Notes from two days with a group of outdoor-mobility dealers and the clinics that they supply. They want a narrow, battery-driven standing wheelchair on tracks, for farmers, hunters and veterans who can't walk but want to work and look around on their feet, far from pavement. They expect to take 150 a year.

**The user.** Up to 79 kg, 500 to 570 mm from back to front of knee, 420 to 500 mm between the armrests. Transfers come from the side or the front; seat no higher than 750 mm. Power raises the thighs to at least 55 degrees within 25 s, and the person must be held safely there.

**Where it goes.** Doors of 815 mm clear width and van lifts with a 1,370 mm platform, seated. Mud, snow and rain, 70 mm ground clearance, turning on the spot, short climbs of 20 degrees. At least 1.2 m/s seated, at most 0.4 m/s raised. It must hold itself when the user lets go.

**Power.** 24 V, which their workshops know; 2.3 hours of driving; charged from a 120 V extension cord.

**Mass.** 204 kg (450 lb) without the user, for the carriers that owners have.

**Loads that they test with.** 500 N forward at each knee, 390 N down on each armrest, 300 N rearward on a hand grip, 600 N rearward on the back, 775 N on the foot support, 500 N forward at each lap restraint anchor and 300 N upward at each shoulder one. Stability and brakes to ISO 7176.

**Service.** One dealer mechanic with hand tools changes a battery or a track.

**Money.** 7,500 dollars to build, with at most 60,000 dollars of tooling.

We have our own sheet metal, machining, welding, paint and upholstery shops, and regular suppliers of castings, forgings, mouldings, extrusions, gears, springs, printed parts and electrical units.

# The design

**What fits between two tracks**

The 815 mm door sets the layout. I take a bought rubber belt, 165 wide and 2,286 round, one each side, with 531 between centres. That leaves 366 between the belts. The body is a folded steel tub 342 wide outside and 334 inside.

The batteries come next, because they are the heaviest thing aboard. Two 12 V, 100 Ah AGM units of 306 x 173 x 212 give the 24 V. Side by side lengthwise they need 346, which doesn't go in. Crosswise, one at each end, they fit and leave 152 between them for a lift actuator. They stand on the floor, so the seat's top stays at 677.

Lithium packs would save some 30 kg. They cost more, and the common kind can't be charged below freezing, which is when hunters are out. The price aim decides for AGM at first. It also decides for mild steel over welded aluminium. Both choices count against the 204 kg.

**Drive**

I estimate 233 kg for the chair, so 312 kg with the user. On 20 degrees, with a tenth of the weight as rolling resistance, the pull is about 1,050 + 290 = 1,340 N. The sprocket moves the belt 12/48 x 2,286 = 572 mm a turn, an effective radius of 91 mm, so each side needs 61 N m. A bought right-angle gearmotor gives 40 N m continuously and 120 at peak. The climb is therefore a short-time load; about 10 degrees can be held for long. At 140 rpm the chair does 1.33 m/s.

For turning on the spot, only the three middle axles of each side stand level, from x = -206 to 205. The scrubbing moment is about 0.7 x 3,060 N x 0.411 m / 4 = 220 N m, or 38 N m a side, plus 14 for rolling. A longer flat would turn harder. A shorter one would suit the raised user badly, since the hips move 189 mm forward and 310 up. The front axle is 52 higher, for climbing, and two wheels behind catch a backward tip.

Springs would smooth the ride but let the raised chair nod, so nothing is sprung. If one inner wheel takes a whole side's 1.53 kN, its 17 mm axle sees 1,530 x 19 / 482 = 60 MPa at the frame plate. Four axles a side run in tubes welded through both plates and drilled afterwards, so that the bores line up. The front one slides in slots to tension the belt. A 16 mm aluminium bar ties the outer ends, with its bolt heads sunk to save width.

Each motor has a spring-applied 6 N m brake. Through 24:1 that is 144 N m at the sprocket, against 48 to hold the slope. Releasing the stick applies it.

**Standing up with one actuator**

The seat swings about a pivot near its front edge. Separate actuators for seat and back would have to be kept in step. Instead, base, seat, back and two links form a parallelogram with 335 mm arms: the back keeps its 22 degree lean while the seat rises 65.5 degrees.

An actuator under the seat, 120 from the pivot, would need up to 335/120 times the lifted weight: with 110 kg, 3.0 kN. I push the back's crossbar from below instead. The back moves without turning, so an actuator that stays within 21 degrees of upright carries little more than the weight, at most about 1.3 kN. With 600 N pushing rearward on the raised back it needs 2.3 kN. A self-locking 4 kN unit at 13 mm/s covers its 277 stroke in 21 s.

The price of this compact linkage is that its two lines of force are only 51 apart when seated. With the cushion set fully forward the 600 N acts some 445 above the hip, so each link carries about 600 x 445 / 51 / 2 = 2.6 kN. Its 6 x 35 elbow lies about 25 off the line of force and sees some 67 MPa. All these pivots have bronze bushes on clamped steel sleeves.

Lowered, the seat rests by rubber feet on two posts, and an inductive switch there sees the seat tube. Unless it conducts, the power module holds the tracks to 0.35 m/s, so a broken lead also means slow.

Raised, with the hips 310 higher, the chair tips on a gentler slope than seated. The power module therefore has a tilt sensor built in. Beyond a set angle it blocks lifting, and driving unless the seat switch conducts; lowering stays free. With a broken lead the chair can't be driven on such a slope at all.

**Holding the person**

Knee pads hang on gates that swing right out of the way for a front transfer. Raised with a gate open, the person would slide off, so switches must block lifting until both gates are shut and pinned. A pad's 500 N acts 134 inboard of the gate's tube, so the lock pin, 40 from the hinge, takes 1.7 kN: 17 MPa in double shear. The 25.4 x 38.1 x 2 tube sees about 55 MPa. The knee unit stays put and the back cushion moves forward on stays in steps of 20, giving 585 to 492 from back to pad.

The arms flip up 100 degrees for a side transfer and slide from 381 to 559 between pads. A 390 N lean acts up to 310 ahead of the spindle and puts 2.9 kN on the stop, 42 from it. A person pulling up on the grip must not lift the arm, so a sprung 8 mm pin locks it down. With the arm tilted fully up, 300 N rearward on the grip loads it with 300 x 340 / 48 = 2.1 kN, 43 MPa. A pull knob under the arm pad frees it.

A bought lap belt and shoulder straps anchor on the back frame, so that they rise with the user. The footplate flips up between the fenders and bolts at heights from 140 to 318.

**What 150 a year allows**

Frames are laser-cut and folded sheet, mostly 3 to 6 mm, with sawn tube, MIG welded and powder coated. That needs no tooling and suits 150 sets. The road wheels are different: twenty a chair makes 3,000 a year, which pays for a mould. I choose glass-filled polypropylene, because it takes up no water and keeps its bearing seats tight. The guide wheels beside the sprockets and the rear wheels use the same material. Only 300 sprockets are needed, so those are milled from HDPE. Cushion foam is moulded; covers are sewn.

Gearmotors, actuator, joystick, power module, charger and belts are bought. Designing our own control electronics for 150 chairs can't pay.

**Cables, assembly and service**

Every lead at the power module has its own coded, latching plug. Control cables run up seat and back with a loop at each hinge. A 150 A fuse sits on a battery post and a 120 A breaker in the plus lead. The charger blocks driving while it is plugged in.

We weld and coat first, then bolt on the track frames, fit actuator and drives, and slide the belts on from the side before the outer wheels and bars. Links, back and seat follow, then batteries and end panels, then arms and knees. A worn belt comes off the same way, with the front axle slid back and the track frame in place. For a battery, four panel bolts and two bridge bolts come out, the plugs and battery leads come off, and it slides along the bare floor.

**Against the brief**

- Door: met, 748 wide with the arms fully out, against 815. Van lift: met, 1,219 long seated, against 1,370.
- Seat height: met, 677 against 750. Clearance: met, 79 under the axle bars and 89 under the body, against 70.
- Thigh angle and time: met, 65.5 degrees in 21 s, against 55 in 25. It is a leaning stance, not an upright one.
- Holding the person raised: missed, because a lift can start with a gate open. The switches must see both gate and pin, as the pin also goes into the bare tube. Their place clear of the gate's 268 degree swing, their leads, and an input at the power module, whose nine sockets are all taken, have to be worked out.
- Back-to-knee and armrest ranges: met, 492 to 585 for 500 to 570, and 381 to 559 for 420 to 500. Side and front transfer: provided for, to be tested with users.
- Speed: met by calculation, 1.33 m/s against 1.2, and 0.35 raised against 0.4.
- 20 degree climb: met by calculation, 61 N m a side against 120 at peak, as a short load only; the gearmotor's maker must say for how long. Turning on the spot: within peak torque, to be tested on soft ground.
- Holding when released: met by calculation, 144 N m against 48.
- 24 V and 120 V charging: met. 2.3 hours: to be tested; if 60% of the 2.4 kWh is usable, 626 W is left on average. Level driving at full speed takes 306 N x 1.33 m/s = 407 W at the belts; the losses have to be worked out.
- Mass: missed, about 233 kg against 204. Batteries, belts, gearmotors, charger and actuator alone are 98 kg. Lithium packs with heaters must replace AGM: 233 - 30 = 203, with lighter sheet for some margin, to be proved on the scales. Their price, a charger to suit, the loss of low ballast, and whether they bear the climb's current and the charge from braking downhill in frost, have to be worked out.
- Test loads: against mild steel's 235 MPa the link's 67 and the knee tube's 55 pass, as do the pins' 17 and 43 against 136 in shear. The arm stop, the control slide's clamp, the footplate and the belt anchors have to be worked out before release. All seven loads, and ISO 7176 stability and brakes, are to be tested, above all raised on a slope. The tilt sensor's limit is to be set to the steepest slope that these tests prove safe.
- Mud, snow and rain: to be tested. The 12 mm between body and belt may pack with mud; if so, longer frame stubs and drive shafts must widen it.
- Battery and track change with hand tools: met by layout, but how one mechanic lifts a battery of 29.5 kg stays open; lithium packs would be some 15 lighter each.
- Cost and tooling: not costed; parts and moulds must be priced against 7,500 and 60,000 dollars. Mild steel, bought drives, and moulds only for wheels and foam serve them; lithium doesn't.

The dealers must still say whether a hard ride without springs will do, and whether they want a separate emergency button; as drawn, releasing the stick or switching off applies both brakes. If the power fails, the self-locking actuator keeps a raised user up, so it needs a manual release.

The model that follows still shows AGM batteries, and doesn't have the gate switches or the manual release. No chair should go to a user until all three changes are in and working, and the slope tests have given the tilt sensor its limit.

design.py (build123d, millimetres) builds the pieces and their assembly, and ends with product, the parts list, where each made piece names the folder of its shop programs. Its other words: bodies: what moves as one, the first standing still; joins: how the copies of a body hold; joints: a tree, each at 0 in the pose drawn; stops: copies that meet at the end of a range; loops: pins that close a linkage; couples: gears, screws, belts and cables; rolls: how it runs on the floor; cables: drawn only; order: each copy with the way it comes from, and how far; show: about six seconds of the product at work; along: threaded on before the wire is fixed; limbs: a latch, tab or flap that bends as part of its piece; carries: the load of its use; yearly: how many are made in a year; spec: the ratings, loads, sizes and flows of such a product; drives: what moves each axis; tools: tool points with their payload. Part 1 of 5:

FILE: design.py
"""Narrow tracked standing wheelchair, raised. x forward, y to the user's left, z up; x = 0 at the middle axle."""
import math

from build123d import *


SIDES = (-1, 1)  # right, left
CLEAR = {3: 3.4, 4: 4.5, 5: 5.5, 6: 6.6, 8: 9, 10: 11, 12: 12.2}  # clearance holes by thread
WASHER = {6: (6.4, 12, 1.6), 8: (8.4, 16, 1.6), 10: (10.5, 20, 2)}  # ISO 7089: bore, outside, thickness
HEXAGON = {5: (8, 3.5, 4.7), 6: (10, 4, 5.2), 8: (13, 5.3, 6.8), 10: (16, 6.4, 8.4), 12: (18, 7.5, 10.8)}  # flats, head, nut
LARGE_WASHER = (10.5, 30, 2.5)  # ISO 7093
CLINCH_HOLE = {5: 6.4, 6: 8.7, 8: 10.5, 10: 14}  # seats of self-clinching nuts
PILOT = 2.7  # for 3.5 tapping screws in thin steel
SLIP = 0.4  # at each side, where one coated frame slides into another; the bolts draw the flanges in
INCH = 25.4

# Track and wheels
TRACK_Y, TRACK_W, BELT_T = 265.5, 165, 7
CLEATS, CLEAT_H, LUG_H, HORN_H, HORN_Y = 48, 17, 16, 20, 45  # drive lugs, and guide horns that run 2.5 from the wheels
AXLES = [(-380, 113), (-206, 104), (0, 104), (205, 104), (392, 156)]
DRIVE = (-227, 401)
WHEEL_R, GUIDE_R, TIP_R, WHEEL_W, WHEEL_WALL = 80, 88, 100, 28, 4
ROAD_WHEEL, TIP_WHEEL, GUIDE_WHEEL = (WHEEL_R, 25, 58, 34), (TIP_R, WHEEL_W, 74, 34), (GUIDE_R, 20, 64, 31)  # radius, tread, rim, hub
WHEEL_OFF = (TRACK_W - WHEEL_W) / 2
BEARING = (17, 40, 12)  # 6203-2RS, two to a wheel, either side of a rib
BEARING_SEAT = BEARING[1] - 0.09
BEARING_OFF = TRACK_W / 2  # outer face of a wheel from the track's middle
BEARING_SPACER = (17.3, 22, WHEEL_W - 2 * BEARING[2])  # bore, outside, length
AXLE_D, AXLE_L, AXLE_THREAD, AXLE_TAP, TIP_AXLE_TAP = 16.98, 172, 10, 28, 24
AXLE_FLATS = (14, 8)  # across and long, at the outer end
AXLE_WASHER = (10.5, 24, 3.5)  # bore, outside, thickness: the 6203's abutment is 21.2 to 24.4
SPACER_D, SPACER_WALL = 21.3, 2  # 1/2 inch pipe
AXLE_SLOT, SPACER_NOSE = 17.3, 23  # width of the tension slot and bore of the turned spacers; their diameter at a bearing
FRAME_SPACER = (30, 6)  # diameter and wall: 218 mm2 bear beside the slot, 115 MPa under a 25 kN bolt
WHEEL_FLANGE, END_FLANGE = (36, 3.5), (32, 3.5)  # diameter and thickness of the spacers' flanges, which span the slots in plate and bar
AXLE_TUBE_WALL, AXLE_TUBE_BORE = 2.6, 17.2  # drilled out after welding
PLATE_T, PLATE_GAP = 4, 91
PLATE_OFF = PLATE_GAP / 2 + PLATE_T
WHEEL_SPACER_L = BEARING_OFF - WHEEL_W - PLATE_OFF
END_SPACER_L = 10
BAR_Y, BAR_T, BAR_SINK = TRACK_Y + BEARING_OFF + END_SPACER_L, 16, 10
BAR_OUTLINE = [(-452, 89, 6), (-335, 89, 60), (-258, 79, 60), (252, 79, 40), (330, 131, 40), (452, 131, 6),
               (452, 181, 6), (322, 181, 40), (246, 128, 40), (-250, 128, 60), (-325, 137, 60), (-452, 137, 6)]
BAR_POCKET_W = 28
BAR_POCKETS = [(-50, 19), (-22, 0), (-22, 0), (-22, 0), (-49, 25)]  # ends of each pocket from its axle
TRACK_WEBS, TRACK_WEB_Z, TOP_WEB = [(-333, 14), (-18, 0)], 282, (-128, 372)  # x and lean of the cross webs, their top edge, the web at the peak
# The tensioners are headless screws: a hexagon key, and a deep socket over it for the lock nut, reach them on a 150 extension from the outer plate's front window
TENSION_SLOT, TENSION_X, TENSION_T, TENSION_Y, TENSION_L = (-17, 15), 325, 10, 25, 80  # tensioner
STUBS, STUB, STUB_FLANGE_T, STUB_BOLT_Z = [(-315, 250), (-30, 250)], (40, 80, 3), 10, (-136, 24)  # each backs on a cross web

# Drive
SHAFT_D, KEY, KEY_DEPTH, KEY_L, WHEEL_KEY_L = 22, 6, 2.8, 40, 20  # DIN 6885 keys
TEETH, SPROCKET_R, SPROCKET_T, SPROCKET_PCD = 12, 86.5, 20, 60
SPROCKET_SLEEVE = (8.5, 13, SPROCKET_T)  # bore, outside, length: the bolts clamp these, and they drive the plastic by their sides
SPROCKET_HOLE = SPROCKET_SLEEVE[1] + 0.1
INSERT_FLATS, INSERT_D, INSERT_NECK = 32, 31, 4  # hexagonal steel hub of a guide wheel, turned round at both ends
HUB_D, HUB_L, HUB_FLANGE, HUB_FLANGE_T = 38, 45, 76, 8
SPROCKET_BORE, SPROCKET_BOLTS = HUB_D + 0.2, 4
DRIVE_SPACER = (28, 2.5, WHEEL_OFF - WHEEL_W / 2 - HUB_L / 2)
GEAR_BOLTS = [(x, z) for x in (-28, 28) for z in (-42, 42)]
MOTOR_PLATE_T, MOTOR_PLATE_BOLTS = 5, [(-90, -42), (-90, 42), (100, 42), (100, -8)]
MOTOR_Y, MOTOR_D, MOTOR_L, GEAR_REACH, GEAR_TOP = 112, 96, 172, 60, 54
MOTOR_TIE_T, MOTOR_TIE_BOLTS = 5, (-40, 10)
MOTOR_TIE_TOP = DRIVE[1] + GEAR_TOP + MOTOR_TIE_T

# Base
TUB_T, TUB_Y, TUB_Z, TUB_REAR, TUB_FRONT, TUB_TOP = 4, 171, 89, -500, 68, 545
TUB_IN, FLOOR = TUB_Y - TUB_T, TUB_Z + TUB_T
PANEL_X, PANEL_T, PANEL_Y, PANEL_NOSE = 94, 4, 144, 134
PANEL_BAR, PANEL_BOLT_Y, PANEL_SLOT = (8, 30, 280), (-123, -11, 11, 123), 2  # the panel's bolt holes are slotted so far up and down
PANEL_TONGUE, TONGUE_PLAY = (90, 40), (0.3, 3)  # y and width of the two tongues that stand in slots of the floor; play fore and aft, and across
TUB_NOSE, TUB_WINDOWS = 116, [(-450, -355), (-275, -70)]  # front of the floor and the fender ears; x of the openings in each wall
TUB_WINDOW_Z = (130, 275)
CROSS_Z, CROSS = 464, (60, 40, 3)
PANEL_BAR_Z = CROSS_Z - CROSS[1] / 2 - PANEL_BAR[1] / 2
INLET, INLET_D, INLET_L, INLET_FLANGE_T, INLET_SCREWS = (-74, 385), 48, 42, 4, [(-27, 15), (27, 15), (0, -31)]
USB, USB_D, USB_THREAD = (62, 387), 28.5, 28
NAME_PLATE, NAME_RIVET_Y = (-62, 453), 19
BATTERY, BATTERY_X = (173, 306, 212), (-332, -7)  # BCI group 27, 100 Ah
BATTERY_PLAY, BATTERY_RISE = 2, 4  # to each side stop; the windows in the bridges' ears take cases so much lower or higher
TERMINAL, TERMINAL_H = (60, 110), 12
RIB_T, RIB_H, BATTERY_STOP = 5, 27, (40, 15, -50)  # side stops: length, height, x from the battery's middle
BRIDGE_T, PAD_T = 3, 6
BRIDGE_Z = FLOOR + BATTERY[2] + PAD_T - 1
BRIDGE_Y, BRIDGE_FRONT, BRIDGE_STRAY = TUB_IN - 7, 22, 2.5  # half width; where its ears bend up; how far either wall may be out of place
BRIDGE_BOLT, BRIDGE_EAR, BRIDGE_LUG = (146, BRIDGE_Z + 22), (40, 13), (8, 26)  # y, z of a bolt; an ear's width and its height over the bolt; a lug's thickness and height
BRIDGE_WASHER = (8.4, 23, 4)  # DIN 6340
PADS, FOOT_H = (0, 118), 4  # rubber pads under a bridge, next to its ears; feet of the module and the breaker
MODULE_BOLT_Y, BREAKER_X, BREAKER_BOLT_X = 110, -360, 32
REAR_BOLTS, CHARGER_BOLTS = [(-473, 215), (-473, 305)], [(y, z) for y in (-117, 117) for z in (145, 262)]
REAR_GAP, REAR_FRONT = 2, -457  # between the rear panel and each wall, filled by a shim of 1, 2 or 3 when the panel is in; front edge of its flanges
TIP, TIP_ARM, TIP_ARM_Y, TIP_NOSE, TIP_Y = (-615, 205), (25, 50, 2.5), 122.5, 25, 154  # arms
TIP_COLLAR, TIP_HOLE, TIP_GUSSET = 22, 22.2, (80, 4)
EARTH, PANEL_EARTH = (-40, PANEL_BAR_Z), (-122, 345)  # y, z of the frame's earth screw and of the front panel's flush stud
FUSE, REAR_FUSE = (-150, 328), (-384, 56)  # charging fuses: x, z on the right wall; x, y on the rear bridge
CHARGER_X, CHARGER_TOP, CHARGER_SOCKETS = TUB_REAR + 30, 273.5, {"mains": -34, "front bank": 0, "rear bank": 34}  # y of the sockets in its top

# Leg rest
POST_X, POST_T, POST_HOLES = 121, 10, [107 + k * INCH for k in range(11)]
FENDER_Y, FENDER_T, FENDER_BOLTS = TUB_Y, 3, [(104, 145), (104, 280)]  # on ears of the tub, so that the fenders stay when the front panel comes off
FENDER_SPACER = (10.5, 22, TRACK_Y - BEARING_OFF - FENDER_Y - FENDER_T)  # bore, outside, length
FOOT_Y, FOOT_Z, FOOT_T, FOOT_X, FOOT_SKIRT = 150, 140, 3, (163, 405), 23
FOOT_BRACKET_Y, FOOT_BRACKET_T = PANEL_Y - PANEL_T, 6
FOOT_BOLTS = [(POST_X, POST_HOLES[k]) for k in (0, 3)]  # any two holes three pitches apart: the footplate is set 140 to 318 high
FOOT_PIVOT, FOOT_PIN_D, FOOT_PIN_L, FOOT_FLIP = (175, 120), 14, 6, 95
FOOT_SHOULDER = FOOT_Y - FOOT_T - FOOT_BRACKET_Y - 0.5

# Lift: base, seat, back and links are a parallelogram
SEAT_ANGLE = 65.5
SEAT_PIVOT, HIP, LINK_TOP = (86, 555), (-60, 857), (-108, 805)
LINK_FOOT = (SEAT_PIVOT[0] + LINK_TOP[0] - HIP[0], SEAT_PIVOT[1] + LINK_TOP[1] - HIP[1])
LINK_L, LINK_T = math.dist(SEAT_PIVOT, HIP), 6
LINK_RELIEF, LINK_RELIEF_R = (4, -47), 30  # hollow under a link's foot, which clears the cross tube's corner when the seat is down
LINK_ANGLE = math.degrees(math.atan2(HIP[1] - SEAT_PIVOT[1], SEAT_PIVOT[0] - HIP[0]))
SEAT_HIP = (-LINK_L * math.cos(math.radians(LINK_ANGLE - SEAT_ANGLE)), LINK_L * math.sin(math.radians(LINK_ANGLE - SEAT_ANGLE)))
BUSH_BORE, BUSH_D, BUSH_FLANGE, BUSH_FLANGE_T = 16, 20, 28, 1.5
SIDE_PLAY, LINK_PLAY = 1, 0.5  # at each side of a seat bush, so that the welded frames may differ by 2 either way; behind a link's bush
SLEEVE_D, SLEEVE_L, SLEEVE_BORE, HIP_FOOT_D = 15.88, LINK_T + BUSH_FLANGE_T + 2 * SIDE_PLAY, 10.2, 32
RAIL_Y = TUB_Y + SIDE_PLAY + BUSH_FLANGE_T
RAM_FOOT, RAM_HEAD, RAM_EYE, LUG_T = (-140, 122), (-130, 902), 27, 6  # 503 between the eyes when shut, 277 stroke
RAM_L = math.dist(RAM_FOOT, RAM_HEAD)
RAM_SEATED = math.dist(RAM_FOOT, (RAM_HEAD[0] - HIP[0] + SEAT_PIVOT[0] + SEAT_HIP[0], RAM_HEAD[1] - HIP[1] + SEAT_PIVOT[1] + SEAT_HIP[1]))
LUG_Y, RAM_PIN_L = RAM_EYE / 2 + 0.45, 40

# Seat, in its own frame: origin on the pivot, level
PAN_T, PAN_Z, PAN_Y, PAN_X, WING_ANGLE, WING_L = 3, 25, 204, (-351, 70), 35, 81
SEAT_TUBE, SEAT_TUBE_X = (25, 25, 2), (-272, -110)
SEAT_SCREWS = [(x, y) for x in (-250, 0) for y in (-120, 120)]
BOARD_T, RIB_PITCH = 12, 2 * INCH
SEAT_BELLY, BACK_BELLY = (24, 46), (12, 30)  # height at which a cushion is widest, and its taper below that
# A cover is of weatherproof, PVC-coated stretch fabric, in two halves without undercut that lap at the cushion's widest; it shuts in foam and board and is not glued.
COVER_T, LAP = 1, 10
SEAT_BOARD, BACK_BOARD = (300, 300, 125), (250, 342, 220)  # across, along, middle
BUMPER = (25, 20)  # diameter, height
REST_X, REST_TOP = SEAT_PIVOT[0] + SEAT_TUBE_X[0], SEAT_PIVOT[1] - BUMPER[1]  # the lowered seat's rear tube lies on two posts
REST_CAP = (32, 66, 4)  # along, across, thickness
SENSOR_Y, SENSOR_D, SENSOR_L, SENSOR_GAP, SENSOR_NUT = 78, 12, 50, 5, (17, 4)  # seat switch, M12 x 1, under the lowered tube

# Back, in its own frame: across, up the plate, and forward from it
BACK_ORIGIN, BACK_LEAN, BACK_T, BACK_Y = (-66, 988), 21.8, 4, 157
BACK_ROW = [(28 + k * INCH, -35) for k in range(16)]
ROW_BLOCKED, BLOCKED_D = 3, 7  # the lowest holes are too small for the hangers' M8 bolts: the arms go one step down, still 21 over the seat pan, or five up
# The cushion stands on four stays, and is set forward by up to 100 for a shorter thigh: 585 to 492 from the knee pads; their bolts are turned through the flanges' holes
STAY_Y, STAY_W, STAY_T, STAY_FOOT, STAY_PITCH, STAY_HOLES, BACK_LUG_T = 65, 36, 3, 108, 20, 6, 6
STAYS = [BACK_ROW[k] for k in (2, 12)]
BACK_SCREWS, BACK_DROPS = [(s * y, v) for s in SIDES for y in (80, 98) for v, _ in STAYS], (0, 20, 40)  # further rows of pilot holes in the board set the cushion lower
BACK_WINDOW = (15, STAY_FOOT, 120, 292)  # from and to across, from and to up
BACK_EYES = (19, 14)  # two small holes over the centre screw, which holds a clip for the cable of an accessory
BELT_BOSS, ANCHOR_T, ANCHOR_REACH, WEBBING_T = (8, 24, 10), 3, 30, 2  # thread, diameter, height; from an anchor's bolt to its slot
LAP_BOLT, LAP_W, LAP_Y, BUCKLE = (-22, -47), 50, 134, (70, 18, 54)  # v, w of the studs inside the flanges
LAP_STUD, LAP_WASHER = (8, 20), (9, 28, 3)  # flush clinch stud; ISO 7094 washer, which puts anchor and belt in the gap between the flange and the plate's tongue
HARNESS_BOLT, HARNESS_W, HARNESS_FOLDS, FOLD = (32, 412), 38, (110, 345, 165), 4.5  # y, v of the bolts behind the plate; v of the two folds and of the strap's end; from layer to layer
CROSSBAR, CROSSBAR_TUBE, CROSSBAR_END_T = (-88.5, 902), (25, 40, 2), 6
CROSSBAR_Y = BACK_Y - BACK_T - SLIP - CROSSBAR_END_T
CROSSBAR_BOLTS = [(-114, 911), (-114, 888), (-63, 911)]
HIP_SHOULDER = TUB_Y - BACK_Y

# Arms
SPINDLE, SPINDLE_W, SPINDLE_Y = (-219, 1101), 25, (96, 288)
SPINDLE_FIT, SPINDLE_SLIDE = SPINDLE_W + 0.2, SPINDLE_W + 0.4  # welded in the inner cheek; sliding, coated, in the sleeve and the outer cheek
HANGER_T, HANGER_HOLES, ARM_TUBE = 6, (4, 8), (48.3, 3.2)
HANGER_Y = BACK_Y + SLIP + HANGER_T
ARM_BUSH, ARM_BUSH_OUT = (40, 44, 50), 0.5  # bore, outside, length; its end stands out and bears the dog
ARM_LOCK, ARM_LOCK_HOLE, ARM_PIN_L, ARM_PIN_OUT = (48, 135), 9.5, 7, 7.5  # radius and angle of the sprung pin that locks the arm down; how far it stands out, and its stroke
ARM_LOCK_SPARE = 0.3  # degrees that the dog's hole lies beyond the pin, so that the stop bears the arm and the pin stays free
PLUNGER_D, PLUNGER_THREAD, PLUNGER_L, PLUNGER_NUT = 16, 18, 52, (24, 8)  # M16 x 1.5
RELEASE, RELEASE_BOX, RELEASE_OFF, RELEASE_SCREW_X = (228, 135), (36, 22, 26), 17, 10  # its pull knob, under the front of the arm pad
BOWDEN, PIN_TAIL, KNOB_TAIL, KNOB = 5, 20, 24, (8, 20, 17)  # the cable between them; how far pin and knob reach into their housings; the knob's stem, head and length
ARM_FLIP, DOG_D, DOG_T, DOG_R, DOG_ANGLE, DOG_PLAY = 100, 120, 8, 42, -60, 0.6
ARM_SLEEVE_D, ARM_SLEEVE_IN, ARM_SLEEVE_OUT, SET_SCREW_Y = 39.9, 55, 26, 182
ARM_WIDTH, KEYWAY = (-56.5, 32.5), (8.4, 3)  # 381 to 559 between the pads
ARM_PIVOT, ARM_PITCH, ARM_LEVEL, LEVEL_R = (-101, 1021), 6, 10, 37
BEAM_Y, BEAM_T, CHEEK_T, CHEEK_TIE, CHEEK_HOLE = 272, 6, 6, (-205, 1060), (-140, 1019)
LEVEL_PIN, LEVEL_PIN_D, LEVEL_PIN_IN, LEVEL_STEP = (96, 146), 6, 3.5, 5  # radius and angle of the pin that bears a leaning user, its reach into the beam, degrees between the beam's holes
CHEEK_OUT, LEVER_TURNS, LEVER_OFF = 4, 3, 10  # the outer cheek slides so far on its shoulder screws when the lever is undone so many turns; turns until the lever comes off
LEVER_RISE = 6  # lets the handle swing over the pouch
CHEEK_SHOULDER = BEAM_T + CHEEK_T + CHEEK_OUT
ARM_Y, ARM_TOP, CHANNEL_T, CHANNEL_W, CHANNEL_X = 282, 203, 2, 60, (28, 325)
CLIPS, CLIP_T, CLIP_EYE = [(87, 15), (245, 100)], 2, (-16, 6)
SLIDE_T, SLIDE_Z, SLIDE_TOP, SLIDE_PINS, SLIDE_RANGE = 5, 149, 174, (368, 428), (-95, 8)
DECK_T = 4
DECK = SLIDE_TOP + DECK_T
CONTROL_BOLTS = [(x, y) for x in (500, 520) for y in (-14, 14)]
STICK, GRIP_X, DECK_HOLE, BUS_PLUG = (499, 232), 505, (481, 20), (14, 19, 26)
BOX_X, BOX_W, BOX_H, BOX_WALL = (492, 562), 40, 51, 3
BOX_POCKET, BOX_POCKET_R = (BOX_X[0] + BOX_WALL, BOX_X[1] - 6, 18, 35), 4.5  # from, to, width, depth
LID_X, LID_T, LID_SCREW_Y = 546, 1.5, 15
TOGGLE_Z, TOGGLE_D, TOGGLE_PEG = 28, 6, (6.2, 2.4)  # M6 x 0.75 bush; place and size of the tab that clocks it
BOX_TAPS = {3: 9, 5: 13}  # depth by thread
CLOTH_T, POCKET_SCREWS = 2, [(60, 181), (300, 181)]
POUCH_X, POUCH_W, POUCH_Z, POUCH_L, POUCH_DEPTH, POUCH_T = 134, 218, 24, 126, 14, 1
FLAP_Z, FLAP_W, FLAP_L, FLAP_SEAM, FLAP_SLOPE = 174, 204, 54, 8, 55  # sewn along its top only; it hangs 30 over the pouch's mouth
TAPE, TAPE_Z = (100, 20, 1), 134  # hook-and-loop under the flap
FLAP_OFF = POUCH_DEPTH + POUCH_T + 2 * TAPE[2]

# Knee unit
KNEE_Y, KNEE_Z, KNEE_TUBE, KNEE_X = 240, 506, (INCH, 1.5 * INCH, 2), (44, 501)
KNEE_CHEEK_T, KNEE_MOUNT_T, KNEE_BOLTS, KNEE_HOLE = 6, 10, [(18, 520), (65, 472)], (66, 531)
KNEE_FACE = KNEE_Y - KNEE_TUBE[0] / 2 - KNEE_CHEEK_T
KNEE_WEB, KNEE_WEBS = (4, 32), [(103, KNEE_Z - KNEE_TUBE[1] / 2 - 32, 0), (94, KNEE_Z + 22.2, -52)]  # thickness and height; x, z and lean of each
GATE_PIN_X, GATE_LOCK_X, GATE_HOLE, GATE_T, GATE_SWING = 487, 447, 8.2, 4, (0, 268)
GATE_STOP, GATE_STOP_X = (12, 4), 461  # welded with the lock pin in place
GATE_OFF, GATE_PLAY = KNEE_TUBE[1] / 2 + WASHER[8][2], 1.2  # the gate hangs on its upper washer; the play above the lower one is 0.9 when coated
GATE_UNDER = GATE_OFF + GATE_PLAY
GATE_PIN_L, GATE_PIN_OUT = 59, 62
LANYARD_X = 400  # each lock pin hangs on a wire from a screw in the tube's inner wall
SHIELD_X, SHIELD_Y, SHIELD_W, SHIELD_T, SHIELD_Z, SHIELD_NOSE = 440, 106, 146, 3, (478, 662), 468
STUD_Y, STUD_Z, BACKER_T = 24, (544, 594, 644), 3

# Cables and their tie mounts
CONTROL_CABLE, MOTOR_CABLE, MAINS_CABLE, TIE_LIFT, GROMMET_HOLE = 6, 9, 7, 5, 9
WALL_TIE, MAINS_TIE_X, LEAD_CLAMP_X, LEAD_CLAMP_Z = (-110, 295), -98, DRIVE[0] - 41, (DRIVE[1] - 35, DRIVE[1] + 35)
TIE_H, SEAT_TIE_Y, BACK_TIES = TIE_LIFT + CONTROL_CABLE / 2, 135, [(125, 60), (125, 190)]

SEAT = Pos(SEAT_PIVOT[0], 0, SEAT_PIVOT[1]) * Rot(0, SEAT_ANGLE, 0)
BACK = Plane((BACK_ORIGIN[0], 0, BACK_ORIGIN[1]), (0, 1, 0), (math.cos(math.radians(BACK_LEAN)), 0, math.sin(math.radians(BACK_LEAN))))
ARM = Pos(ARM_PIVOT[0], 0, ARM_PIVOT[1]) * Rot(0, -ARM_PITCH, 0)
RAM_TILT = math.degrees(math.atan2(RAM_HEAD[0] - RAM_FOOT[0], RAM_HEAD[1] - RAM_FOOT[1]))
RAM = Pos(RAM_FOOT[0], 0, RAM_FOOT[1]) * Rot(0, RAM_TILT, 0)
SUB, LOW = Mode.SUBTRACT, (Align.CENTER, Align.CENTER, Align.MIN)


# ---------------------------------------------------------------- sketch objects and features

def polar(r, angle, centre=(0, 0)):
    return (centre[0] + r * math.cos(math.radians(angle)), centre[1] + r * math.sin(math.radians(angle)))


def on_back(v, w):
    """(x, z) of a point v up the back plate and w ahead of it."""
    p = BACK.from_local_coords((0, v, w))
    return (p.X, p.Z)


def mirrored(half):
    """A whole outline from its half on +x."""
    return [*half, *[(-c[0], *c[1:]) for c in reversed(half)]]


def closed(runs):
    """The face inside corners that are each one point or the three points of an arc."""
    edges = []
    for run, following in zip(runs, runs[1:] + runs[:1]):
        if len(run) == 3:
            edges.append(Edge.make_three_point_arc(*run))
        if (following[0] - run[-1]).length > 1e-6:
            edges.append(Edge.make_line(run[-1], following[0]))
    face = Face(Wire(edges))
    return face if face.normal_at().Z > 0 else -face


class Outline(BaseSketchObject):
    """A polygon of corners (x, y) or (x, y, radius)."""

    def __init__(self, corners, mode=Mode.ADD):
        points, runs = [Vector(c[:2]) for c in corners], []
        for k, (p, c) in enumerate(zip(points, corners)):
            if len(c) == 2:
                runs.append([p])
                continue
            a, b = (points[k - 1] - p).normalized(), (points[(k + 1) % len(points)] - p).normalized()
            half = math.acos(a.dot(b)) / 2
            leg = c[2] / math.tan(half)
            runs.append([p + a * leg, p + (a + b).normalized() * (c[2] / math.sin(half) - c[2]), p + b * leg])
        super().__init__(closed(runs), mode=mode)


def wraps(circles):
    """For a band laid anticlockwise round circles (x, y, r), the angles at which it meets and leaves each; it passes behind a negative r."""
    leaves = [math.degrees(math.atan2(b[1] - a[1], b[0] - a[0]) - math.acos((a[2] - b[2]) / math.dist(a[:2], b[:2]))) for a, b in zip(circles, circles[1:] + circles[:1])]
    return [(leaves[k - 1], leaves[k - 1] + (leaves[k] - leaves[k - 1]) % 360 - 360 * (c[2] < 0)) for k, c in enumerate(circles)]


class Band(BaseSketchObject):
    """The area inside a band laid round circles (x, y, r)."""

    def __init__(self, circles, mode=Mode.ADD):
        runs = [[Vector(polar(c[2], t, c)) for t in ((a, (a + b) / 2, b) if c[2] else (a,))] for c, (a, b) in zip(circles, wraps(circles))]
        super().__init__(closed(runs), mode=mode)


def holes(d, *spots):
    with Locations(*[tuple(s) for s in spots]):
        Circle(d / 2, mode=SUB)


def slot(a, b, width):
    SlotCenterPoint(((a[0] + b[0]) / 2, (a[1] + b[1]) / 2), b, width, mode=SUB)


def arc_slot(r, first, last, width):
    SlotArc(Edge.make_three_point_arc(*[polar(r, a) for a in (first, (first + last) / 2, last)]), width, mode=SUB)


def bend(plane, a, b, angle, t):
    """A bend of inner radius t on the edge a-b of a flat that stands t thick on plane. The flange leaves to the left of a-b, upward for a positive angle; gives its plane, x along a-b."""
    start, end, up = plane.from_local_coords(a), plane.from_local_coords(b), plane.z_dir
    along = (end - start).normalized()
    axis = Axis(start + up * (2 * t if angle > 0 else -t), along * math.copysign(1, angle))
    revolve(Face(Wire.make_polygon([start, end, end + up * t, start + up * t])), axis, abs(angle))
    turn = Axis((0, 0, 0), axis.direction)
    return Plane(axis.position + (start - axis.position).rotate(turn, abs(angle)), along, up.rotate(turn, abs(angle)))


def turned(profile):
    """A piece of revolution about z from its half section (r, z)."""
    with BuildPart() as p:
        with BuildSketch(Plane.XZ):
            Outline(profile)
        revolve(axis=Axis.Z)
    return p.part


def ring(bore, d, length):
    with BuildPart() as p:
        Cylinder(d / 2, length, align=LOW)
        Cylinder(bore / 2, length, align=LOW, mode=SUB)
    return p.part


def box_section(w, h, wall):
    """Cold-formed hollow section: corner radius twice the wall."""
    RectangleRounded(w, h, 2 * wall)
    RectangleRounded(w - 2 * wall, h - 2 * wall, wall, mode=SUB)


def cross_tube(section, length):
    """A box tube along y, about the origin."""
    with BuildPart() as p:
        with BuildSketch(Plane.XZ):
            box_section(*section)
        extrude(amount=length / 2, both=True)
    return p.part


def drill(plane, d, *spots):
    """Holes through all, square to plane."""
    with BuildSketch(plane) as s:
        with Locations(*[tuple(q) for q in spots]):
            Circle(d / 2)
    extrude(s.sketch, amount=1000, both=True, mode=SUB)


# ---------------------------------------------------------------- base

def make_right_tub_half():
    cross_rear, cross_low, cross_top = PANEL_X - CROSS[0], CROSS_Z - CROSS[1] / 2, CROSS_Z + CROSS[1] / 2
    edge, foot, floor = TUB_Y - 2 * TUB_T, TUB_Z + 2 * TUB_T, Plane.XY.offset(TUB_Z)
    ears = [c for _, z in FENDER_BOLTS for c in ((TUB_FRONT, z - 32, 8), (TUB_NOSE, z - 13, 10), (TUB_NOSE, z + 13, 10), (TUB_FRONT, z + 32, 8))]
    with BuildPart() as p:
        with BuildSketch(floor):
            Outline([(TUB_REAR, 0), (TUB_REAR, -edge), (TUB_FRONT, -edge), (TUB_FRONT, -140, 4), (TUB_NOSE, -140, 10), (TUB_NOSE, 0)])
            with Locations((PANEL_X + PANEL_T / 2, -PANEL_TONGUE[0])):
                Rectangle(PANEL_T + 2 * TONGUE_PLAY[0], PANEL_TONGUE[1] + 2 * TONGUE_PLAY[1], mode=SUB)
        extrude(amount=TUB_T)
        bend(floor, (TUB_FRONT, -edge), (TUB_REAR, -edge), 90, TUB_T)
        with BuildSketch(Plane.XZ.offset(TUB_IN)):
            Outline([(TUB_REAR, foot), (TUB_FRONT, foot), *ears, (TUB_FRONT, cross_low), (cross_rear, cross_low, 6), (cross_rear, cross_top, 6),
                     (PANEL_X - 6, cross_top), (SEAT_PIVOT[0] + 20, 573, 17), (14, 566, 8), (0, TUB_TOP, 6),
                     (-86, TUB_TOP, 2), (-88, 536, 2), (-112, 536, 2), (-114, TUB_TOP, 2), (-157, TUB_TOP, 5), (DRIVE[0] + 38, 482, 8),
                     (DRIVE[0] + 38, 347, 8), (DRIVE[0] - 38, 347, 8), (DRIVE[0] - 38, 462, 6),  # the gearmotor drops into this slot
                     (-400, 462, 20), (TUB_REAR, 370, 20)])
            for rear, front in TUB_WINDOWS:
                with Locations(((rear + front) / 2, sum(TUB_WINDOW_Z) / 2)):
                    RectangleRounded(front - rear, TUB_WINDOW_Z[1] - TUB_WINDOW_Z[0], 30, mode=SUB)
            holes(SLEEVE_BORE, SEAT_PIVOT, LINK_FOOT)
            holes(CLEAR[8], *REAR_BOLTS, *[(DRIVE[0] + x, DRIVE[1] + z) for x, z in MOTOR_PLATE_BOLTS])
            holes(CLINCH_HOLE[8], *FENDER_BOLTS)
            holes(6, (22, 551))
            holes(CLEAR[10], *stub_bolts())
        extrude(amount=TUB_T)
        drill(Plane.XY, 12, (RAM_FOOT[0], -90), (-450, -90))  # drains
    return p.part


def other_hand(piece):
    with BuildPart() as p:
        add(piece)
        mirror(about=Plane.XZ, mode=Mode.REPLACE)
    return p.part


def make_left_tub_half():  # the walls are too tall to fold from one blank, so the floor has a seam
    return other_hand(make_right_tub_half())


def make_cross_tube():
    with BuildPart() as p:
        add(cross_tube(CROSS, 2 * (KNEE_FACE - KNEE_MOUNT_T)))
        with Locations(*[(-CROSS[0] / 2, s * MODULE_BOLT_Y) for s in SIDES]):  # the power module hangs on its rear wall
            Cylinder(2.5, 4 * CROSS[2], rotation=(0, 90, 0), mode=SUB)
    return p.part


def make_knee_mount():
    with BuildPart() as p:
        with BuildSketch(Plane.XZ):
            Outline([(28, 438, 6), (100, 438, 6), (100, 492, 10), (38, 536, 10), (3, 536, 6), (3, 495, 10)])
            holes(10, *KNEE_BOLTS)
        extrude(amount=KNEE_MOUNT_T / 2, both=True)
    return p.part


def make_panel_bar():
    with BuildPart() as p:
        with BuildSketch(Plane.YZ):
            RectangleRounded(PANEL_BAR[2], PANEL_BAR[1], 2)
            holes(8, *[(y, 0) for y in PANEL_BOLT_Y])
            holes(5, (EARTH[0], 0))
        extrude(amount=-PANEL_BAR[0])
    return p.part


def make_floor_rib():  # stiffens the floor and stops a battery
    with BuildPart() as p:
        with BuildSketch(Plane.YZ):
            Outline(mirrored([(TUB_IN - 8, 0), (TUB_IN, 8), (TUB_IN, RIB_H)]))
        extrude(amount=RIB_T / 2, both=True)
    return p.part


def make_battery_stop():  # welded on the side away from the battery
    with BuildPart() as p:
        with BuildSketch(Plane.XZ):
            Outline(mirrored([(BATTERY_STOP[0] / 2, 0), (BATTERY_STOP[0] / 2, BATTERY_STOP[1], 5)]))
        extrude(amount=RIB_T / 2, both=True)
    return p.part


def rib_places():
    return [x + way * (BATTERY[0] / 2 + 1 + RIB_T / 2) for x, way in zip(BATTERY_X, (1, -1))]


def make_actuator_lug():
    rear, front = rib_places()[0] + RIB_T / 2, rib_places()[1] - RIB_T / 2
    with BuildPart() as p:
        with BuildSketch(Plane.XZ):
            Outline([(rear, FLOOR), (front, FLOOR), (front, FLOOR + 22), (RAM_FOOT[0], RAM_FOOT[1] + 19, 16), (RAM_FOOT[0] - 42, FLOOR + 22, 20), (rear, FLOOR + 22)])
            holes(CLEAR[12], RAM_FOOT)  # drilled first; the pair is welded on a pin
        extrude(amount=LUG_T / 2, both=True)
    return p.part


def track_plate(*windows):
    front = AXLES[-1]
    with BuildPart() as p:
        with BuildSketch(Plane.XZ):
            Outline([(-412, 82, 22), (-206, 76, 100), (268, 76, 30), (338, 128, 30), (436, 128, 20), (436, 184, 20), (327, 184, 40),
                     (-128, 375, 8), (-165, 375, 5), (-165, 324, 14), (-331, 324, 6), (-374, 188, 80)])
            for window in windows:
                Outline(window, mode=SUB)
            holes(SPACER_D + 0.3, *AXLES[:-1])
            slot(*[(front[0] + x, front[1]) for x in TENSION_SLOT], AXLE_SLOT)
        extrude(amount=PLATE_T / 2, both=True)
    return p.part


def make_outer_track_plate():
    return track_plate([(-352, 135, 10), (-319, 304, 40), (-30, 308, 75), (-30, 135, 10)], [(-11, 140, 8), (-11, 295, 14), (312, 166, 5), (240, 140, 20)])


def make_inner_track_plate():
    return track_plate([(-352, 135, 10), (-343, 194, 8), (-35, 199, 8), (-35, 135, 10)], [(-4, 140, 8), (-4, 288, 10), (147, 226, 8), (147, 140, 8)],
                       [(165, 142, 6), (165, 193, 6), (235, 193, 10), (305, 165, 5), (240, 142, 10)])


def track_web(height, arch, radius):
    """A cross web between the two track plates, hanging from z = 0, with an arch cut from below."""
    with BuildPart() as p:
        with BuildSketch(Plane.YZ):
            Outline(mirrored([(arch[0], -arch[1], radius), (arch[0] + 4, -height, 2), (PLATE_GAP / 2, -height), (PLATE_GAP / 2, 0)]))
        extrude(amount=PLATE_T / 2, both=True)
    return p.part


def make_track_web():
    return track_web(144, (21, 62), 15)


def make_top_web():
    return track_web(52, (30, 11), 5)


def make_tension_block():
    with BuildPart() as p:
        with BuildSketch(Plane.YZ):
            Rectangle(PLATE_GAP, 36)
            holes(10, (-TENSION_Y, 0), (TENSION_Y, 0))
        extrude(amount=TENSION_T)
    return p.part


def make_frame_stub():
    return cross_tube(STUB, TRACK_Y - PLATE_OFF - TUB_Y - STUB_FLANGE_T)


def make_stub_flange():
    """Reaches from the floor to the battery bridge, so that the tub's wall isn't bent by the track frame."""
    with BuildPart() as p:
        with BuildSketch(Plane.XZ):
            Outline(mirrored([(14, STUB_BOLT_Z[0] - 14, 8), (STUB[0] / 2 + 6, -STUB[1] / 2 - 6, 20), (STUB[0] / 2 + 6, STUB[1] / 2 + 10, 6)]))
            holes(10, *[(0, z) for z in STUB_BOLT_Z])
        extrude(amount=STUB_FLANGE_T / 2, both=True)
    return p.part


def stub_bolts():
    return [(x, z + rise) for x, z in STUBS for rise in STUB_BOLT_Z]


def make_front_panel():
    """Stands on the floor by two tongues and is bolted at the top only; it comes off with the footrest, and the front battery slides out."""
    edge, web, tangent = PANEL_Y - 2 * PANEL_T, Plane.YZ.offset(PANEL_X), PANEL_X + 2 * PANEL_T
    low, high, (middle, wide) = FLOOR + 4, 412, PANEL_TONGUE
    tongue = [(wide / 2 - middle, FLOOR), (wide / 2 - middle, TUB_Z, 2), (-wide / 2 - middle, TUB_Z, 2), (-wide / 2 - middle, FLOOR)]
    with BuildPart() as p:
        with BuildSketch(web):
            Outline([(0, FLOOR), *tongue, (4 - edge, FLOOR), (-edge, low), (-edge, high), (-edge + 4, high, 2), (-edge + 4, high + 5, 2), (-PANEL_Y, high + 5, 3), (-PANEL_Y, CROSS_Z + 16, 5), (0, CROSS_Z + 16)])
            for y in PANEL_BOLT_Y[:2]:
                slot((y, PANEL_BAR_Z - PANEL_SLOT), (y, PANEL_BAR_Z + PANEL_SLOT), CLEAR[8])
        extrude(amount=PANEL_T)
        bend(web, (-edge, low), (-edge, high), 90, PANEL_T)
        with BuildSketch(Plane.XZ.offset(PANEL_Y - PANEL_T)):
            Outline([(tangent, low), (PANEL_NOSE, low, 5), (PANEL_NOSE, 368, 10), (tangent + 6, high, 4), (tangent, high)])
            holes(CLEAR[8], *[(POST_X, z) for z in POST_HOLES])
        extrude(amount=PANEL_T)
        mirror(about=Plane.XZ)
        drill(web, INLET_D, INLET)
        drill(web, USB_D, USB)
        drill(web, 5, PANEL_EARTH)
        drill(web, 3, *[(INLET[0] + y, INLET[1] + z) for y, z in INLET_SCREWS], *[(NAME_PLATE[0] + s * NAME_RIVET_Y, NAME_PLATE[1]) for s in SIDES])
    return p.part


def make_name_plate():
    with BuildPart() as p:
        with BuildSketch(Plane.YZ):
            RectangleRounded(50, 19, 2)
            holes(CLEAR[3], *[(s * NAME_RIVET_Y, 0) for s in SIDES])
        extrude(amount=LID_T)
    return p.part


def make_rear_panel():
    """Its flanges begin well above the floor, where the walls can be drawn in."""
    half, web, low, start, high = TUB_IN - REAR_GAP, Plane.YZ.offset(TUB_REAR), FLOOR + 7, 150, 335
    edge = half - 2 * PANEL_T
    with BuildPart() as p:
        with BuildSketch(web):
            Outline([(0, low), (4 - edge, low, 6), (4 - edge, start, 2), (-edge, start), (-edge, high), (0, high)])
            holes(CLEAR[5], *CHARGER_BOLTS[:2])
            for z in (118, 290, 310):  # vents for the charger
                slot((-100, z), (-25, z), 8)
        extrude(amount=PANEL_T)
        bend(web, (-edge, start), (-edge, high), 90, PANEL_T)
        with BuildSketch(Plane.XZ.offset(half - PANEL_T)):
            Outline([(TUB_REAR + 2 * PANEL_T, start), (REAR_FRONT, start, 6), (REAR_FRONT, high, 6), (TUB_REAR + 2 * PANEL_T, high)])
            holes(CLINCH_HOLE[8], *REAR_BOLTS)
        extrude(amount=PANEL_T)
        mirror(about=Plane.XZ)
    return p.part


def make_rear_shim():
    """A fork that drops over the two slack bolts; its head stands above the flange to be pulled by."""
    (x, low), (_, high) = REAR_BOLTS
    with BuildPart() as p:
        with BuildSketch(Plane.XZ):
            Outline([(x + side, z, 5) for side, z in ((-16, low - 16), (16, low - 16), (16, high + 45), (-16, high + 45))])
            slot((x, low - 20), (x, high), CLEAR[8])
        extrude(amount=REAR_GAP / 2, both=True)
    return p.part


def make_tip_arm():
    with BuildPart() as p:
        with BuildSketch(Plane.YZ.offset(-TIP_NOSE)):
            box_section(*TIP_ARM)
        extrude(amount=TIP_NOSE + TUB_REAR - TIP[0])
        drill(Plane.XZ, TIP_HOLE, (0, 0))
    return p.part


def make_tip_gusset():
    with BuildPart() as p:
        with BuildSketch(Plane.XZ):
            Outline([(0, 0), (0, TIP_GUSSET[0]), (-6, TIP_GUSSET[0]), (-TIP_GUSSET[0], 6), (-TIP_GUSSET[0], 0)])
        extrude(amount=TIP_GUSSET[1] / 2, both=True)
    return p.part


def make_battery_bridge():
    """About the middle of its battery; the lip holds the battery against its floor rib. It touches neither wall: its ears are bolted lengthwise to two lugs."""
    t, top, back, (wide, over), (y, z) = BRIDGE_T, Plane.XY.offset(BRIDGE_Z), -BATTERY[0] / 2 + 2, BRIDGE_EAR, BRIDGE_BOLT
    root, lip, foot = BRIDGE_Y - wide, BRIDGE_Y - 20, BRIDGE_Z + 2 * t
    with BuildPart() as p:
        with BuildSketch(top):
            Outline([(back, 0), (back, -lip), (back + 10, -lip), (-25, -BRIDGE_Y, 20), (BRIDGE_FRONT, -BRIDGE_Y), (BRIDGE_FRONT, -root), (BRIDGE_FRONT - 4, -root, 3), (BRIDGE_FRONT - 4, 0)])
        extrude(amount=t)
        bend(top, (BRIDGE_FRONT, -root), (BRIDGE_FRONT, -BRIDGE_Y), 90, t)
        with BuildSketch(Plane.YZ.offset(BRIDGE_FRONT + t)):
            Outline([(-root, foot), (-root, z + over, 8), (-BRIDGE_Y, z + over, 6), (-BRIDGE_Y, foot)])
            with Locations((-y, z)):
                RectangleRounded(8 + 2 * BRIDGE_STRAY, CLEAR[8] + 2 * BATTERY_RISE, 4, mode=SUB)
        extrude(amount=t)
        with BuildSketch(bend(top, (back, -lip), (back, 0), -90, t)):
            Outline([(0, 0), (lip, 0), (lip, 22), (0, 22, 4)])
        extrude(amount=t)
        mirror(about=Plane.XZ)
        drill(Plane.XY, CLINCH_HOLE[5], *bridge_nuts())
    return p.part


def make_bridge_lug():
    """Stands out from the wall along z, above the battery's way."""
    (t, high), reach = BRIDGE_LUG, TUB_IN - BRIDGE_BOLT[0]
    with BuildPart() as p:
        with BuildSketch(Plane.YZ):
            Outline(mirrored([(high / 2, 0), (high / 2, reach + 14, 8)]))
            holes(8, (0, reach))
        extrude(amount=t / 2, both=True)
    return p.part


def bridge_nuts():
    """Seats of the breaker's two M5 clinch nuts."""
    return [(BREAKER_X - BATTERY_X[0] + s * BREAKER_BOLT_X, 0) for s in SIDES]


def make_battery_pad():  # squeezed from 6 to 5
    with BuildPart() as p:
        with BuildSketch():
            RectangleRounded(36, 56, 5)
        extrude(amount=PAD_T)
    return p.part


# ---------------------------------------------------------------- wheels and drive

def wheel(r, tread, rim, hub, bore, front_ribs=0):
    """A moulded wheel about z, its show face at +z: rim, sunk web and hub boss, cored and ribbed from behind. bore: the hub tube's section."""
    h, w = WHEEL_W / 2, WHEEL_WALL
    web = h - 9
    with BuildPart() as p:
        with BuildSketch(Plane.XZ):
            Outline([(r, h - tread), (r - 0.4, h, 3), (rim + 1, h, 1.5), (rim, web, 1.5), (hub + 2, web, 1.5), (hub, h, 2), *bore,
                     (hub - w, h - w, 0.8), (hub + 2 - w, web - w, 2), (rim + w, web - w, 2), (rim + w + 0.8, h - w, 1), (r - w - 0.4, h - w, 1), (r - w + 0.1, h - tread)])
        revolve(axis=Axis.Z)
        tube = bore[-1][0] - 2
        with BuildPart():  # ribs behind the web
            with BuildSketch(Plane.XY.offset(h - 2)):
                with PolarLocations((tube + r - 2) / 2, 8):
                    Rectangle(r - 2 - tube, 2.6)
            extrude(amount=max(h - tread, -6) + 3 - h, taper=1)
            with Locations((0, 0, web - 2)):
                add(ring(2 * hub - 3, 2 * rim + 5, WHEEL_W), mode=SUB)
        if front_ribs:
            with BuildSketch(Plane.XY.offset(web - 1)):
                with PolarLocations(hub + 10, front_ribs):
                    Rectangle(22, 2.6)
            extrude(amount=5, taper=2)
    return p.part


def bearing_hub():
    """Two seats for 6203 bearings; the rib between them holds the wheel both ways and keeps the spacer in the middle."""
    h, seat, rib = WHEEL_W / 2, BEARING_SEAT / 2, BEARING_SPACER[2] / 2
    half = [(seat + 0.6, h), (seat, h - 0.6), (seat, rib), (seat - 3, rib), (seat - 3.5, rib - 0.8), (BEARING_SPACER[1] / 2 + 0.6, rib - 0.8)]
    return [*half, *[(r, -z) for r, z in reversed(half)], (seat + 3.8, -h), (seat + 4.3, h - WHEEL_WALL)]


def make_road_wheel():
    return wheel(*ROAD_WHEEL, bearing_hub())


def make_tip_wheel():
    return wheel(*TIP_WHEEL, bearing_hub())

def insert_blank():
    """Hexagon bar with a round neck at each end, which locks it in the moulding."""
    h = WHEEL_W / 2
    half = [(0, h), (INSERT_D / 2, h), (INSERT_D / 2, h - INSERT_NECK, 0.4), (INSERT_FLATS, h - INSERT_NECK)]
    with BuildPart() as p:
        with BuildSketch():
            RegularPolygon(INSERT_FLATS / 2, 6, major_radius=False)
        extrude(amount=h, both=True)
        add(turned([*half, *[(r, -z, *corner) for r, z, *corner in reversed(half)]]), mode=Mode.INTERSECT)
    return p.part


def make_wheel_insert():
    with BuildPart() as p:
        add(insert_blank())
        Cylinder(SHAFT_D / 2, WHEEL_W, mode=SUB)
        with Locations((SHAFT_D / 2 + KEY_DEPTH - 4, 0)):
            Box(8, KEY, WHEEL_W, mode=SUB)  # DIN 6885 keyway
    return p.part


def make_guide_wheel():
    h, bore, tube = WHEEL_W / 2, INSERT_D / 2, INSERT_FLATS / 2 + 3
    with BuildPart() as p:
        add(wheel(*GUIDE_WHEEL, [(bore, h), (bore, -h), (tube, -h), (tube, h - WHEEL_WALL)], 8))
        with BuildSketch(Plane.XY.offset(h - 1)) as s:  # the hub's wall follows the insert
            RegularPolygon(INSERT_FLATS / 2 + WHEEL_WALL, 6, major_radius=False)
            fillet(s.vertices(), WHEEL_WALL)
        extrude(amount=1 - WHEEL_W, taper=1)
        add(insert_blank(), mode=SUB)
    return p.part


def make_axle():
    """Tapped M10 at both ends; it stops 3 short of the bar, so that its bolts clamp spacers and bearings and never bottom.
    A spanner on its flats screws it off the inner bolt, which drops out with the inner wheel."""
    r, c, h, bore = AXLE_D / 2, 0.8, AXLE_L / 2, AXLE_THREAD / 2
    half = [(0, h - AXLE_TAP), (bore, h - AXLE_TAP), (bore, h), (r - c, h), (r, h - c)]
    with BuildPart() as p:
        add(turned([*half, *[(x, -z) for x, z in reversed(half)]]))
        with Locations(*[(0, s * (AXLE_FLATS[0] + AXLE_D) / 2, h - AXLE_FLATS[1]) for s in SIDES]):
            Box(AXLE_D, AXLE_D, AXLE_FLATS[1], align=LOW, mode=SUB)
    return p.part


def make_axle_washer():
    return ring(*AXLE_WASHER)


def tip_axle_profile():
    """From the shoulder that the bearings stand on; the collar is welded into the arm."""
    r, end, bore, back = AXLE_D / 2, WHEEL_W - 0.5, AXLE_THREAD / 2, TIP_ARM_Y - TIP_ARM[0] / 2 - 2 - TIP_Y + WHEEL_W / 2
    return [(0, end - TIP_AXLE_TAP), (bore, end - TIP_AXLE_TAP), (bore, end), (r - 0.8, end), (r, end - 0.8), (r, 0), (TIP_COLLAR / 2, 0), (TIP_COLLAR / 2, back), (0, back)]


def make_tip_axle():
    return turned(tip_axle_profile())


def pipe_spacer(length):
    return ring(SPACER_D - 2 * SPACER_WALL, SPACER_D, length)


def make_axle_tube():
    """Welded through both track plates; the wheels' bearings stand on its ends."""
    return ring(AXLE_TUBE_BORE, SPACER_D, 2 * (PLATE_OFF + WHEEL_SPACER_L))


def make_frame_spacer():  # slides with the front axle
    d, wall = FRAME_SPACER
    return ring(d - 2 * wall, d, PLATE_GAP - SLIP)


def spacer_profile(flange, length):
    """The flange lies on z = 0; the nose bears on a bearing's inner ring only."""
    (d, t), bore, nose = flange, AXLE_SLOT / 2, SPACER_NOSE / 2
    return [(bore, length), (nose - 0.3, length), (nose, length - 0.3), (nose, t), (d / 2, t), (d / 2, 0), (bore, 0)]


def make_wheel_spacer():  # on the front axle
    return turned(spacer_profile(WHEEL_FLANGE, WHEEL_SPACER_L))


def make_end_spacer():
    return turned(spacer_profile(END_FLANGE, END_SPACER_L))


def make_bearing_spacer():
    return ring(*BEARING_SPACER)


def make_fender_spacer():
    return ring(*FENDER_SPACER)


def bar_pockets():
    return [((x + a, z), (x + b, z)) for (x, z), (a, b) in zip(AXLES, BAR_POCKETS)]


def make_right_axle_bar():
    """Lies flat, its sunk face up; the left one is its mirror image."""
    with BuildPart() as p:
        with BuildSketch():
            Outline(BAR_OUTLINE)
            holes(CLEAR[10], *AXLES[1:-1])
            for a, b in (bar_pockets()[0], bar_pockets()[-1]):
                slot(a, b, CLEAR[10])
        extrude(amount=BAR_T)
        with BuildSketch(Plane.XY.offset(BAR_T)):
            for a, b in bar_pockets():
                SlotCenterPoint(((a[0] + b[0]) / 2, a[1]), b, BAR_POCKET_W)
        extrude(amount=-BAR_SINK, mode=SUB)
    return p.part


def make_left_axle_bar():
    return other_hand(make_right_axle_bar())


def track_circles(grow=0):
    """The wheels round which the belt bends; it runs straight under the middle pair."""
    return [(x, z, WHEEL_R + grow) for x, z in AXLES if x] + [(*DRIVE, GUIDE_R + grow)]


def track_stations():
    """(x, z, outward angle) of each cleat on the belt's inner face; the first lies where the belt meets the sprocket."""
    circles, runs = track_circles(), []
    for c, following, (a, b) in zip(circles, circles[1:] + circles[:1], wraps(circles)):
        runs.append((math.radians(b - a) * c[2], lambda f, c=c, a=a, b=b: (*polar(c[2], a + f * (b - a), c), a + f * (b - a))))
        p, q = polar(c[2], b, c), polar(following[2], b, following)
        runs.append((math.dist(p, q), lambda f, p=p, q=q, b=b: (p[0] + f * (q[0] - p[0]), p[1] + f * (q[1] - p[1]), b)))
    total, stations = sum(length for length, _ in runs), []
    first = total - runs[-1][0] - runs[-2][0]
    for k in range(CLEATS):
        s = (first + k * total / CLEATS + 1) % total
        for length, at in runs:
            if s <= length:
                stations.append(at(s / length))
                break
            s -= length
    return stations


def tooth(base, tip, height):
    """A block that tapers from base (along, across) to tip."""
    with BuildPart() as p:
        with BuildSketch(Plane.XY.offset(-2)):
            Rectangle(*base)
        with BuildSketch(Plane.XY.offset(height)):
            Rectangle(*tip)
        loft(ruled=True)
    return p.part


def make_track():
    long, short = tooth((17, TRACK_W - 1), (8, 116), CLEAT_H), tooth((11, 144), (5, 116), CLEAT_H)
    lug, horn = tooth((19, 32), (10, 28), LUG_H), tooth((22, 20), (8, 12), HORN_H)
    out = [Pos(x, 0, z) * Rot(0, 90 - angle, 0) for x, z, angle in track_stations()]
    with BuildPart() as p:
        with BuildSketch(Plane.XZ):
            Band(track_circles(BELT_T))
            Band(track_circles(), mode=SUB)
        extrude(amount=TRACK_W / 2, both=True)
        add([at * Pos(0, 0, BELT_T) * (short if k % 3 else long) for k, at in enumerate(out)]
            + [at * Rot(180, 0, 0) * lug for at in out]
            + [at * Pos(0, s * HORN_Y, 0) * Rot(180, 0, 0) * horn for at in out[::2] for s in SIDES])
    return p.part


def sprocket_bolts():
    return [polar(SPROCKET_PCD / 2, (k + 0.5) * 360 / SPROCKET_BOLTS) for k in range(SPROCKET_BOLTS)]


def make_sprocket():
    root = GUIDE_R - HORN_H - 1  # deep enough for the belt's horns to slide through
    with BuildPart() as p:
        with BuildSketch():
            Circle(SPROCKET_R)
            with PolarLocations(root, TEETH):
                Outline([(0, -6.5, 4.5), (24, -14), (24, 14), (0, 6.5, 4.5)], mode=SUB)
            holes(SPROCKET_BORE, (0, 0))
            holes(SPROCKET_HOLE, *sprocket_bolts())
        extrude(amount=SPROCKET_T / 2, both=True)
    return p.part


def make_sprocket_sleeve():
    return ring(*SPROCKET_SLEEVE)


def hub_profile():
    h, r, face = HUB_L / 2, HUB_D / 2, -SPROCKET_T / 2
    return [(SHAFT_D / 2 + 0.5, h), (r - 1, h), (r, h - 1), (r, face), (HUB_FLANGE / 2, face), (HUB_FLANGE / 2, face - HUB_FLANGE_T), (r, face - HUB_FLANGE_T),
            (r, -h + 1), (r - 1, -h), (SHAFT_D / 2 + 0.5, -h), (SHAFT_D / 2, -h + 0.5), (SHAFT_D / 2, h - 0.5)]


def make_sprocket_hub():
    with BuildPart() as p:
        add(turned(hub_profile()))
        with Locations((SHAFT_D / 2 + KEY_DEPTH - 4, 0)):
            Box(8, KEY, HUB_L, mode=SUB)  # DIN 6885 keyway
        drill(Plane.XY, 8, *sprocket_bolts())
    return p.part


def make_drive_spacer():
    return ring(DRIVE_SPACER[0] - 2 * DRIVE_SPACER[1], DRIVE_SPACER[0], DRIVE_SPACER[2])


def make_motor_plate():
    with BuildPart() as p:
        with BuildSketch(Plane.XZ):
            Outline([(-104, -55, 10), (55, -55, 20), (114, -20, 10), (114, 55, 10), (-104, 55, 10)])
            holes(50.3, (0, 0))
            holes(CLEAR[8], *GEAR_BOLTS)
            holes(CLINCH_HOLE[8], *MOTOR_PLATE_BOLTS)
        extrude(amount=MOTOR_PLATE_T / 2, both=True)
    return p.part


def make_motor_tie():
    """Joins the tops of the gear cases against the pull of the belts; the actuator swings in its mouth."""
    with BuildPart() as p:
        with BuildSketch():
            nose = REST_X - DRIVE[0] + 19
            half = [(-122, 66, 30), (-62, MOTOR_Y + 19, 20), (nose, MOTOR_Y + 19, 6), (nose, MOTOR_Y - 19, 6), (10, MOTOR_Y - 19, 20), (-74, 45, 25)]
            Outline([*half, *[(x, -y, r) for x, y, r in reversed(half)]])
            holes(CLEAR[8], *[(x, s * MOTOR_Y) for x in MOTOR_TIE_BOLTS for s in SIDES])
        extrude(amount=MOTOR_TIE_T)
    return p.part


def make_rest_post():
    with BuildPart() as p:
        with BuildSketch():
            box_section(*SEAT_TUBE)
        extrude(amount=REST_TOP - REST_CAP[2] - MOTOR_TIE_TOP)
    return p.part


def make_rest_cap():
    """About its post, as on the left, where its tongue carries the seat switch."""
    along, across, t = REST_CAP
    with BuildPart() as p:
        with BuildSketch():
            with Locations((0, (along - across) / 2)):
                RectangleRounded(along, across, 5)
            holes(CLEAR[12], (0, SENSOR_Y - MOTOR_Y))
            holes(4, (0, 0))  # vents the post
        extrude(amount=-t)
    return p.part


# ---------------------------------------------------------------- leg rest

def make_right_fender():
    side, front = Plane.XZ.offset(FENDER_Y), AXLES[-1]
    rear_top, front_top = (100, 411), (461, 239)
    run = math.dist(rear_top, front_top)
    with BuildPart() as p:
        with BuildSketch(side):
            Outline([(rear_top[0] - 12, 98, 10), (front_top[0], 98, 48), front_top, rear_top, (rear_top[0] - 12, 330, 60)])
            holes(CLEAR[8], *FENDER_BOLTS)
            slot((front[0] - 38, front[1]), (front[0] + 20, front[1]), CLEAR[10])
            slot((AXLES[-2][0], AXLES[-2][1] - 20), AXLES[-2], 28)  # clears the fourth axle's bolt, under the footplate
        extrude(amount=FENDER_T)
        with BuildSketch(bend(side, rear_top, front_top, 45, FENDER_T)):
            Outline([(0, 0), (run, 0), (run - 8, 44, 36), (6, 44, 30)])
        extrude(amount=FENDER_T)
    return p.part


def make_left_fender():
    return other_hand(make_right_fender())


def make_leg_post():
    """Backs the front panel's row of holes with M8 threads."""
    low, high, front, rear = POST_HOLES[0] - 11, POST_HOLES[-1] + 11, POST_X + 11, POST_X - 11
    with BuildPart() as p:
        with BuildSketch(Plane.XZ):
            Outline([(rear, low, 5), (front, low, 5), (front, high, 10), (rear, high, 5)])
            holes(8, *[(POST_X, z) for z in POST_HOLES])
        extrude(amount=POST_T / 2, both=True)
    return p.part


def make_foot_bracket():
    """Carries the footplate's pivot; the plate lies on its nose."""
    low, rest, (x, z) = POST_HOLES[0] - 12, FOOT_Z - FOOT_T, FOOT_PIVOT
    with BuildPart() as p:
        with BuildSketch(Plane.XZ):
            Outline([(POST_X - 12, low, 6), (x + 10, low, 40), (x + 75, rest - 14, 5), (x + 75, rest, 3), (x + 40, rest, 3), (x + 32, z + 10, 3),
                     (POST_X + 27, z + 10, 10), (POST_X + 12, FOOT_BOLTS[1][1] + 12, 6), (POST_X - 12, FOOT_BOLTS[1][1] + 12, 6)])
            holes(8.2, FOOT_PIVOT, *FOOT_BOLTS)
        extrude(amount=FOOT_BRACKET_T / 2, both=True)
    return p.part


def make_footplate():
    t, (rear, toe), top = FOOT_T, FOOT_X, Plane.XY.offset(FOOT_Z - FOOT_T)
    edge, nose, heel, tangent, hem = FOOT_Y - 2 * t, toe - 2 * t, rear + 2 * t, FOOT_Z - 2 * t, FOOT_Z - FOOT_SKIRT
    notch, (x, z) = FOOT_BRACKET_Y - FOOT_BRACKET_T - 4, FOOT_PIVOT
    with BuildPart() as p:
        with BuildSketch(top):
            Outline([(heel, 0), (heel, -notch), (x + 18, -notch, 4), (x + 18, -edge), (nose - 10, -edge), (nose - 10, -edge + 3), (nose - 3, -edge + 10), (nose, -edge + 10), (nose, 0)])
        extrude(amount=t)
        bend(top, (nose - 10, -edge), (x + 18, -edge), -90, t)
        with BuildSketch(Plane.XZ.offset(FOOT_Y - t)):
            Outline([(x + 18, tangent), (x + 18, tangent - 1), (x - 14, tangent - 1, 12), (x - 14, z - 14, 12), (x + 75, z - 14, 30), (x + 110, hem, 30), (nose - 10, hem, 4), (nose - 10, tangent)])
            holes(FOOT_PIN_D + 0.4, FOOT_PIVOT)
        extrude(amount=t)
        for a, b in (((nose, 0), (nose, -edge + 10)), ((heel, -notch), (heel, 0))):
            with BuildSketch(bend(top, a, b, -90, t)):
                Rectangle(math.dist(a, b), tangent - hem, align=Align.MIN)
            extrude(amount=t)
        mirror(about=Plane.XZ)
        drill(Plane.XY, 30, *[(204 + 54 * i, 52 * k) for i in range(4) for k in range(-2, 3)])
    return p.part
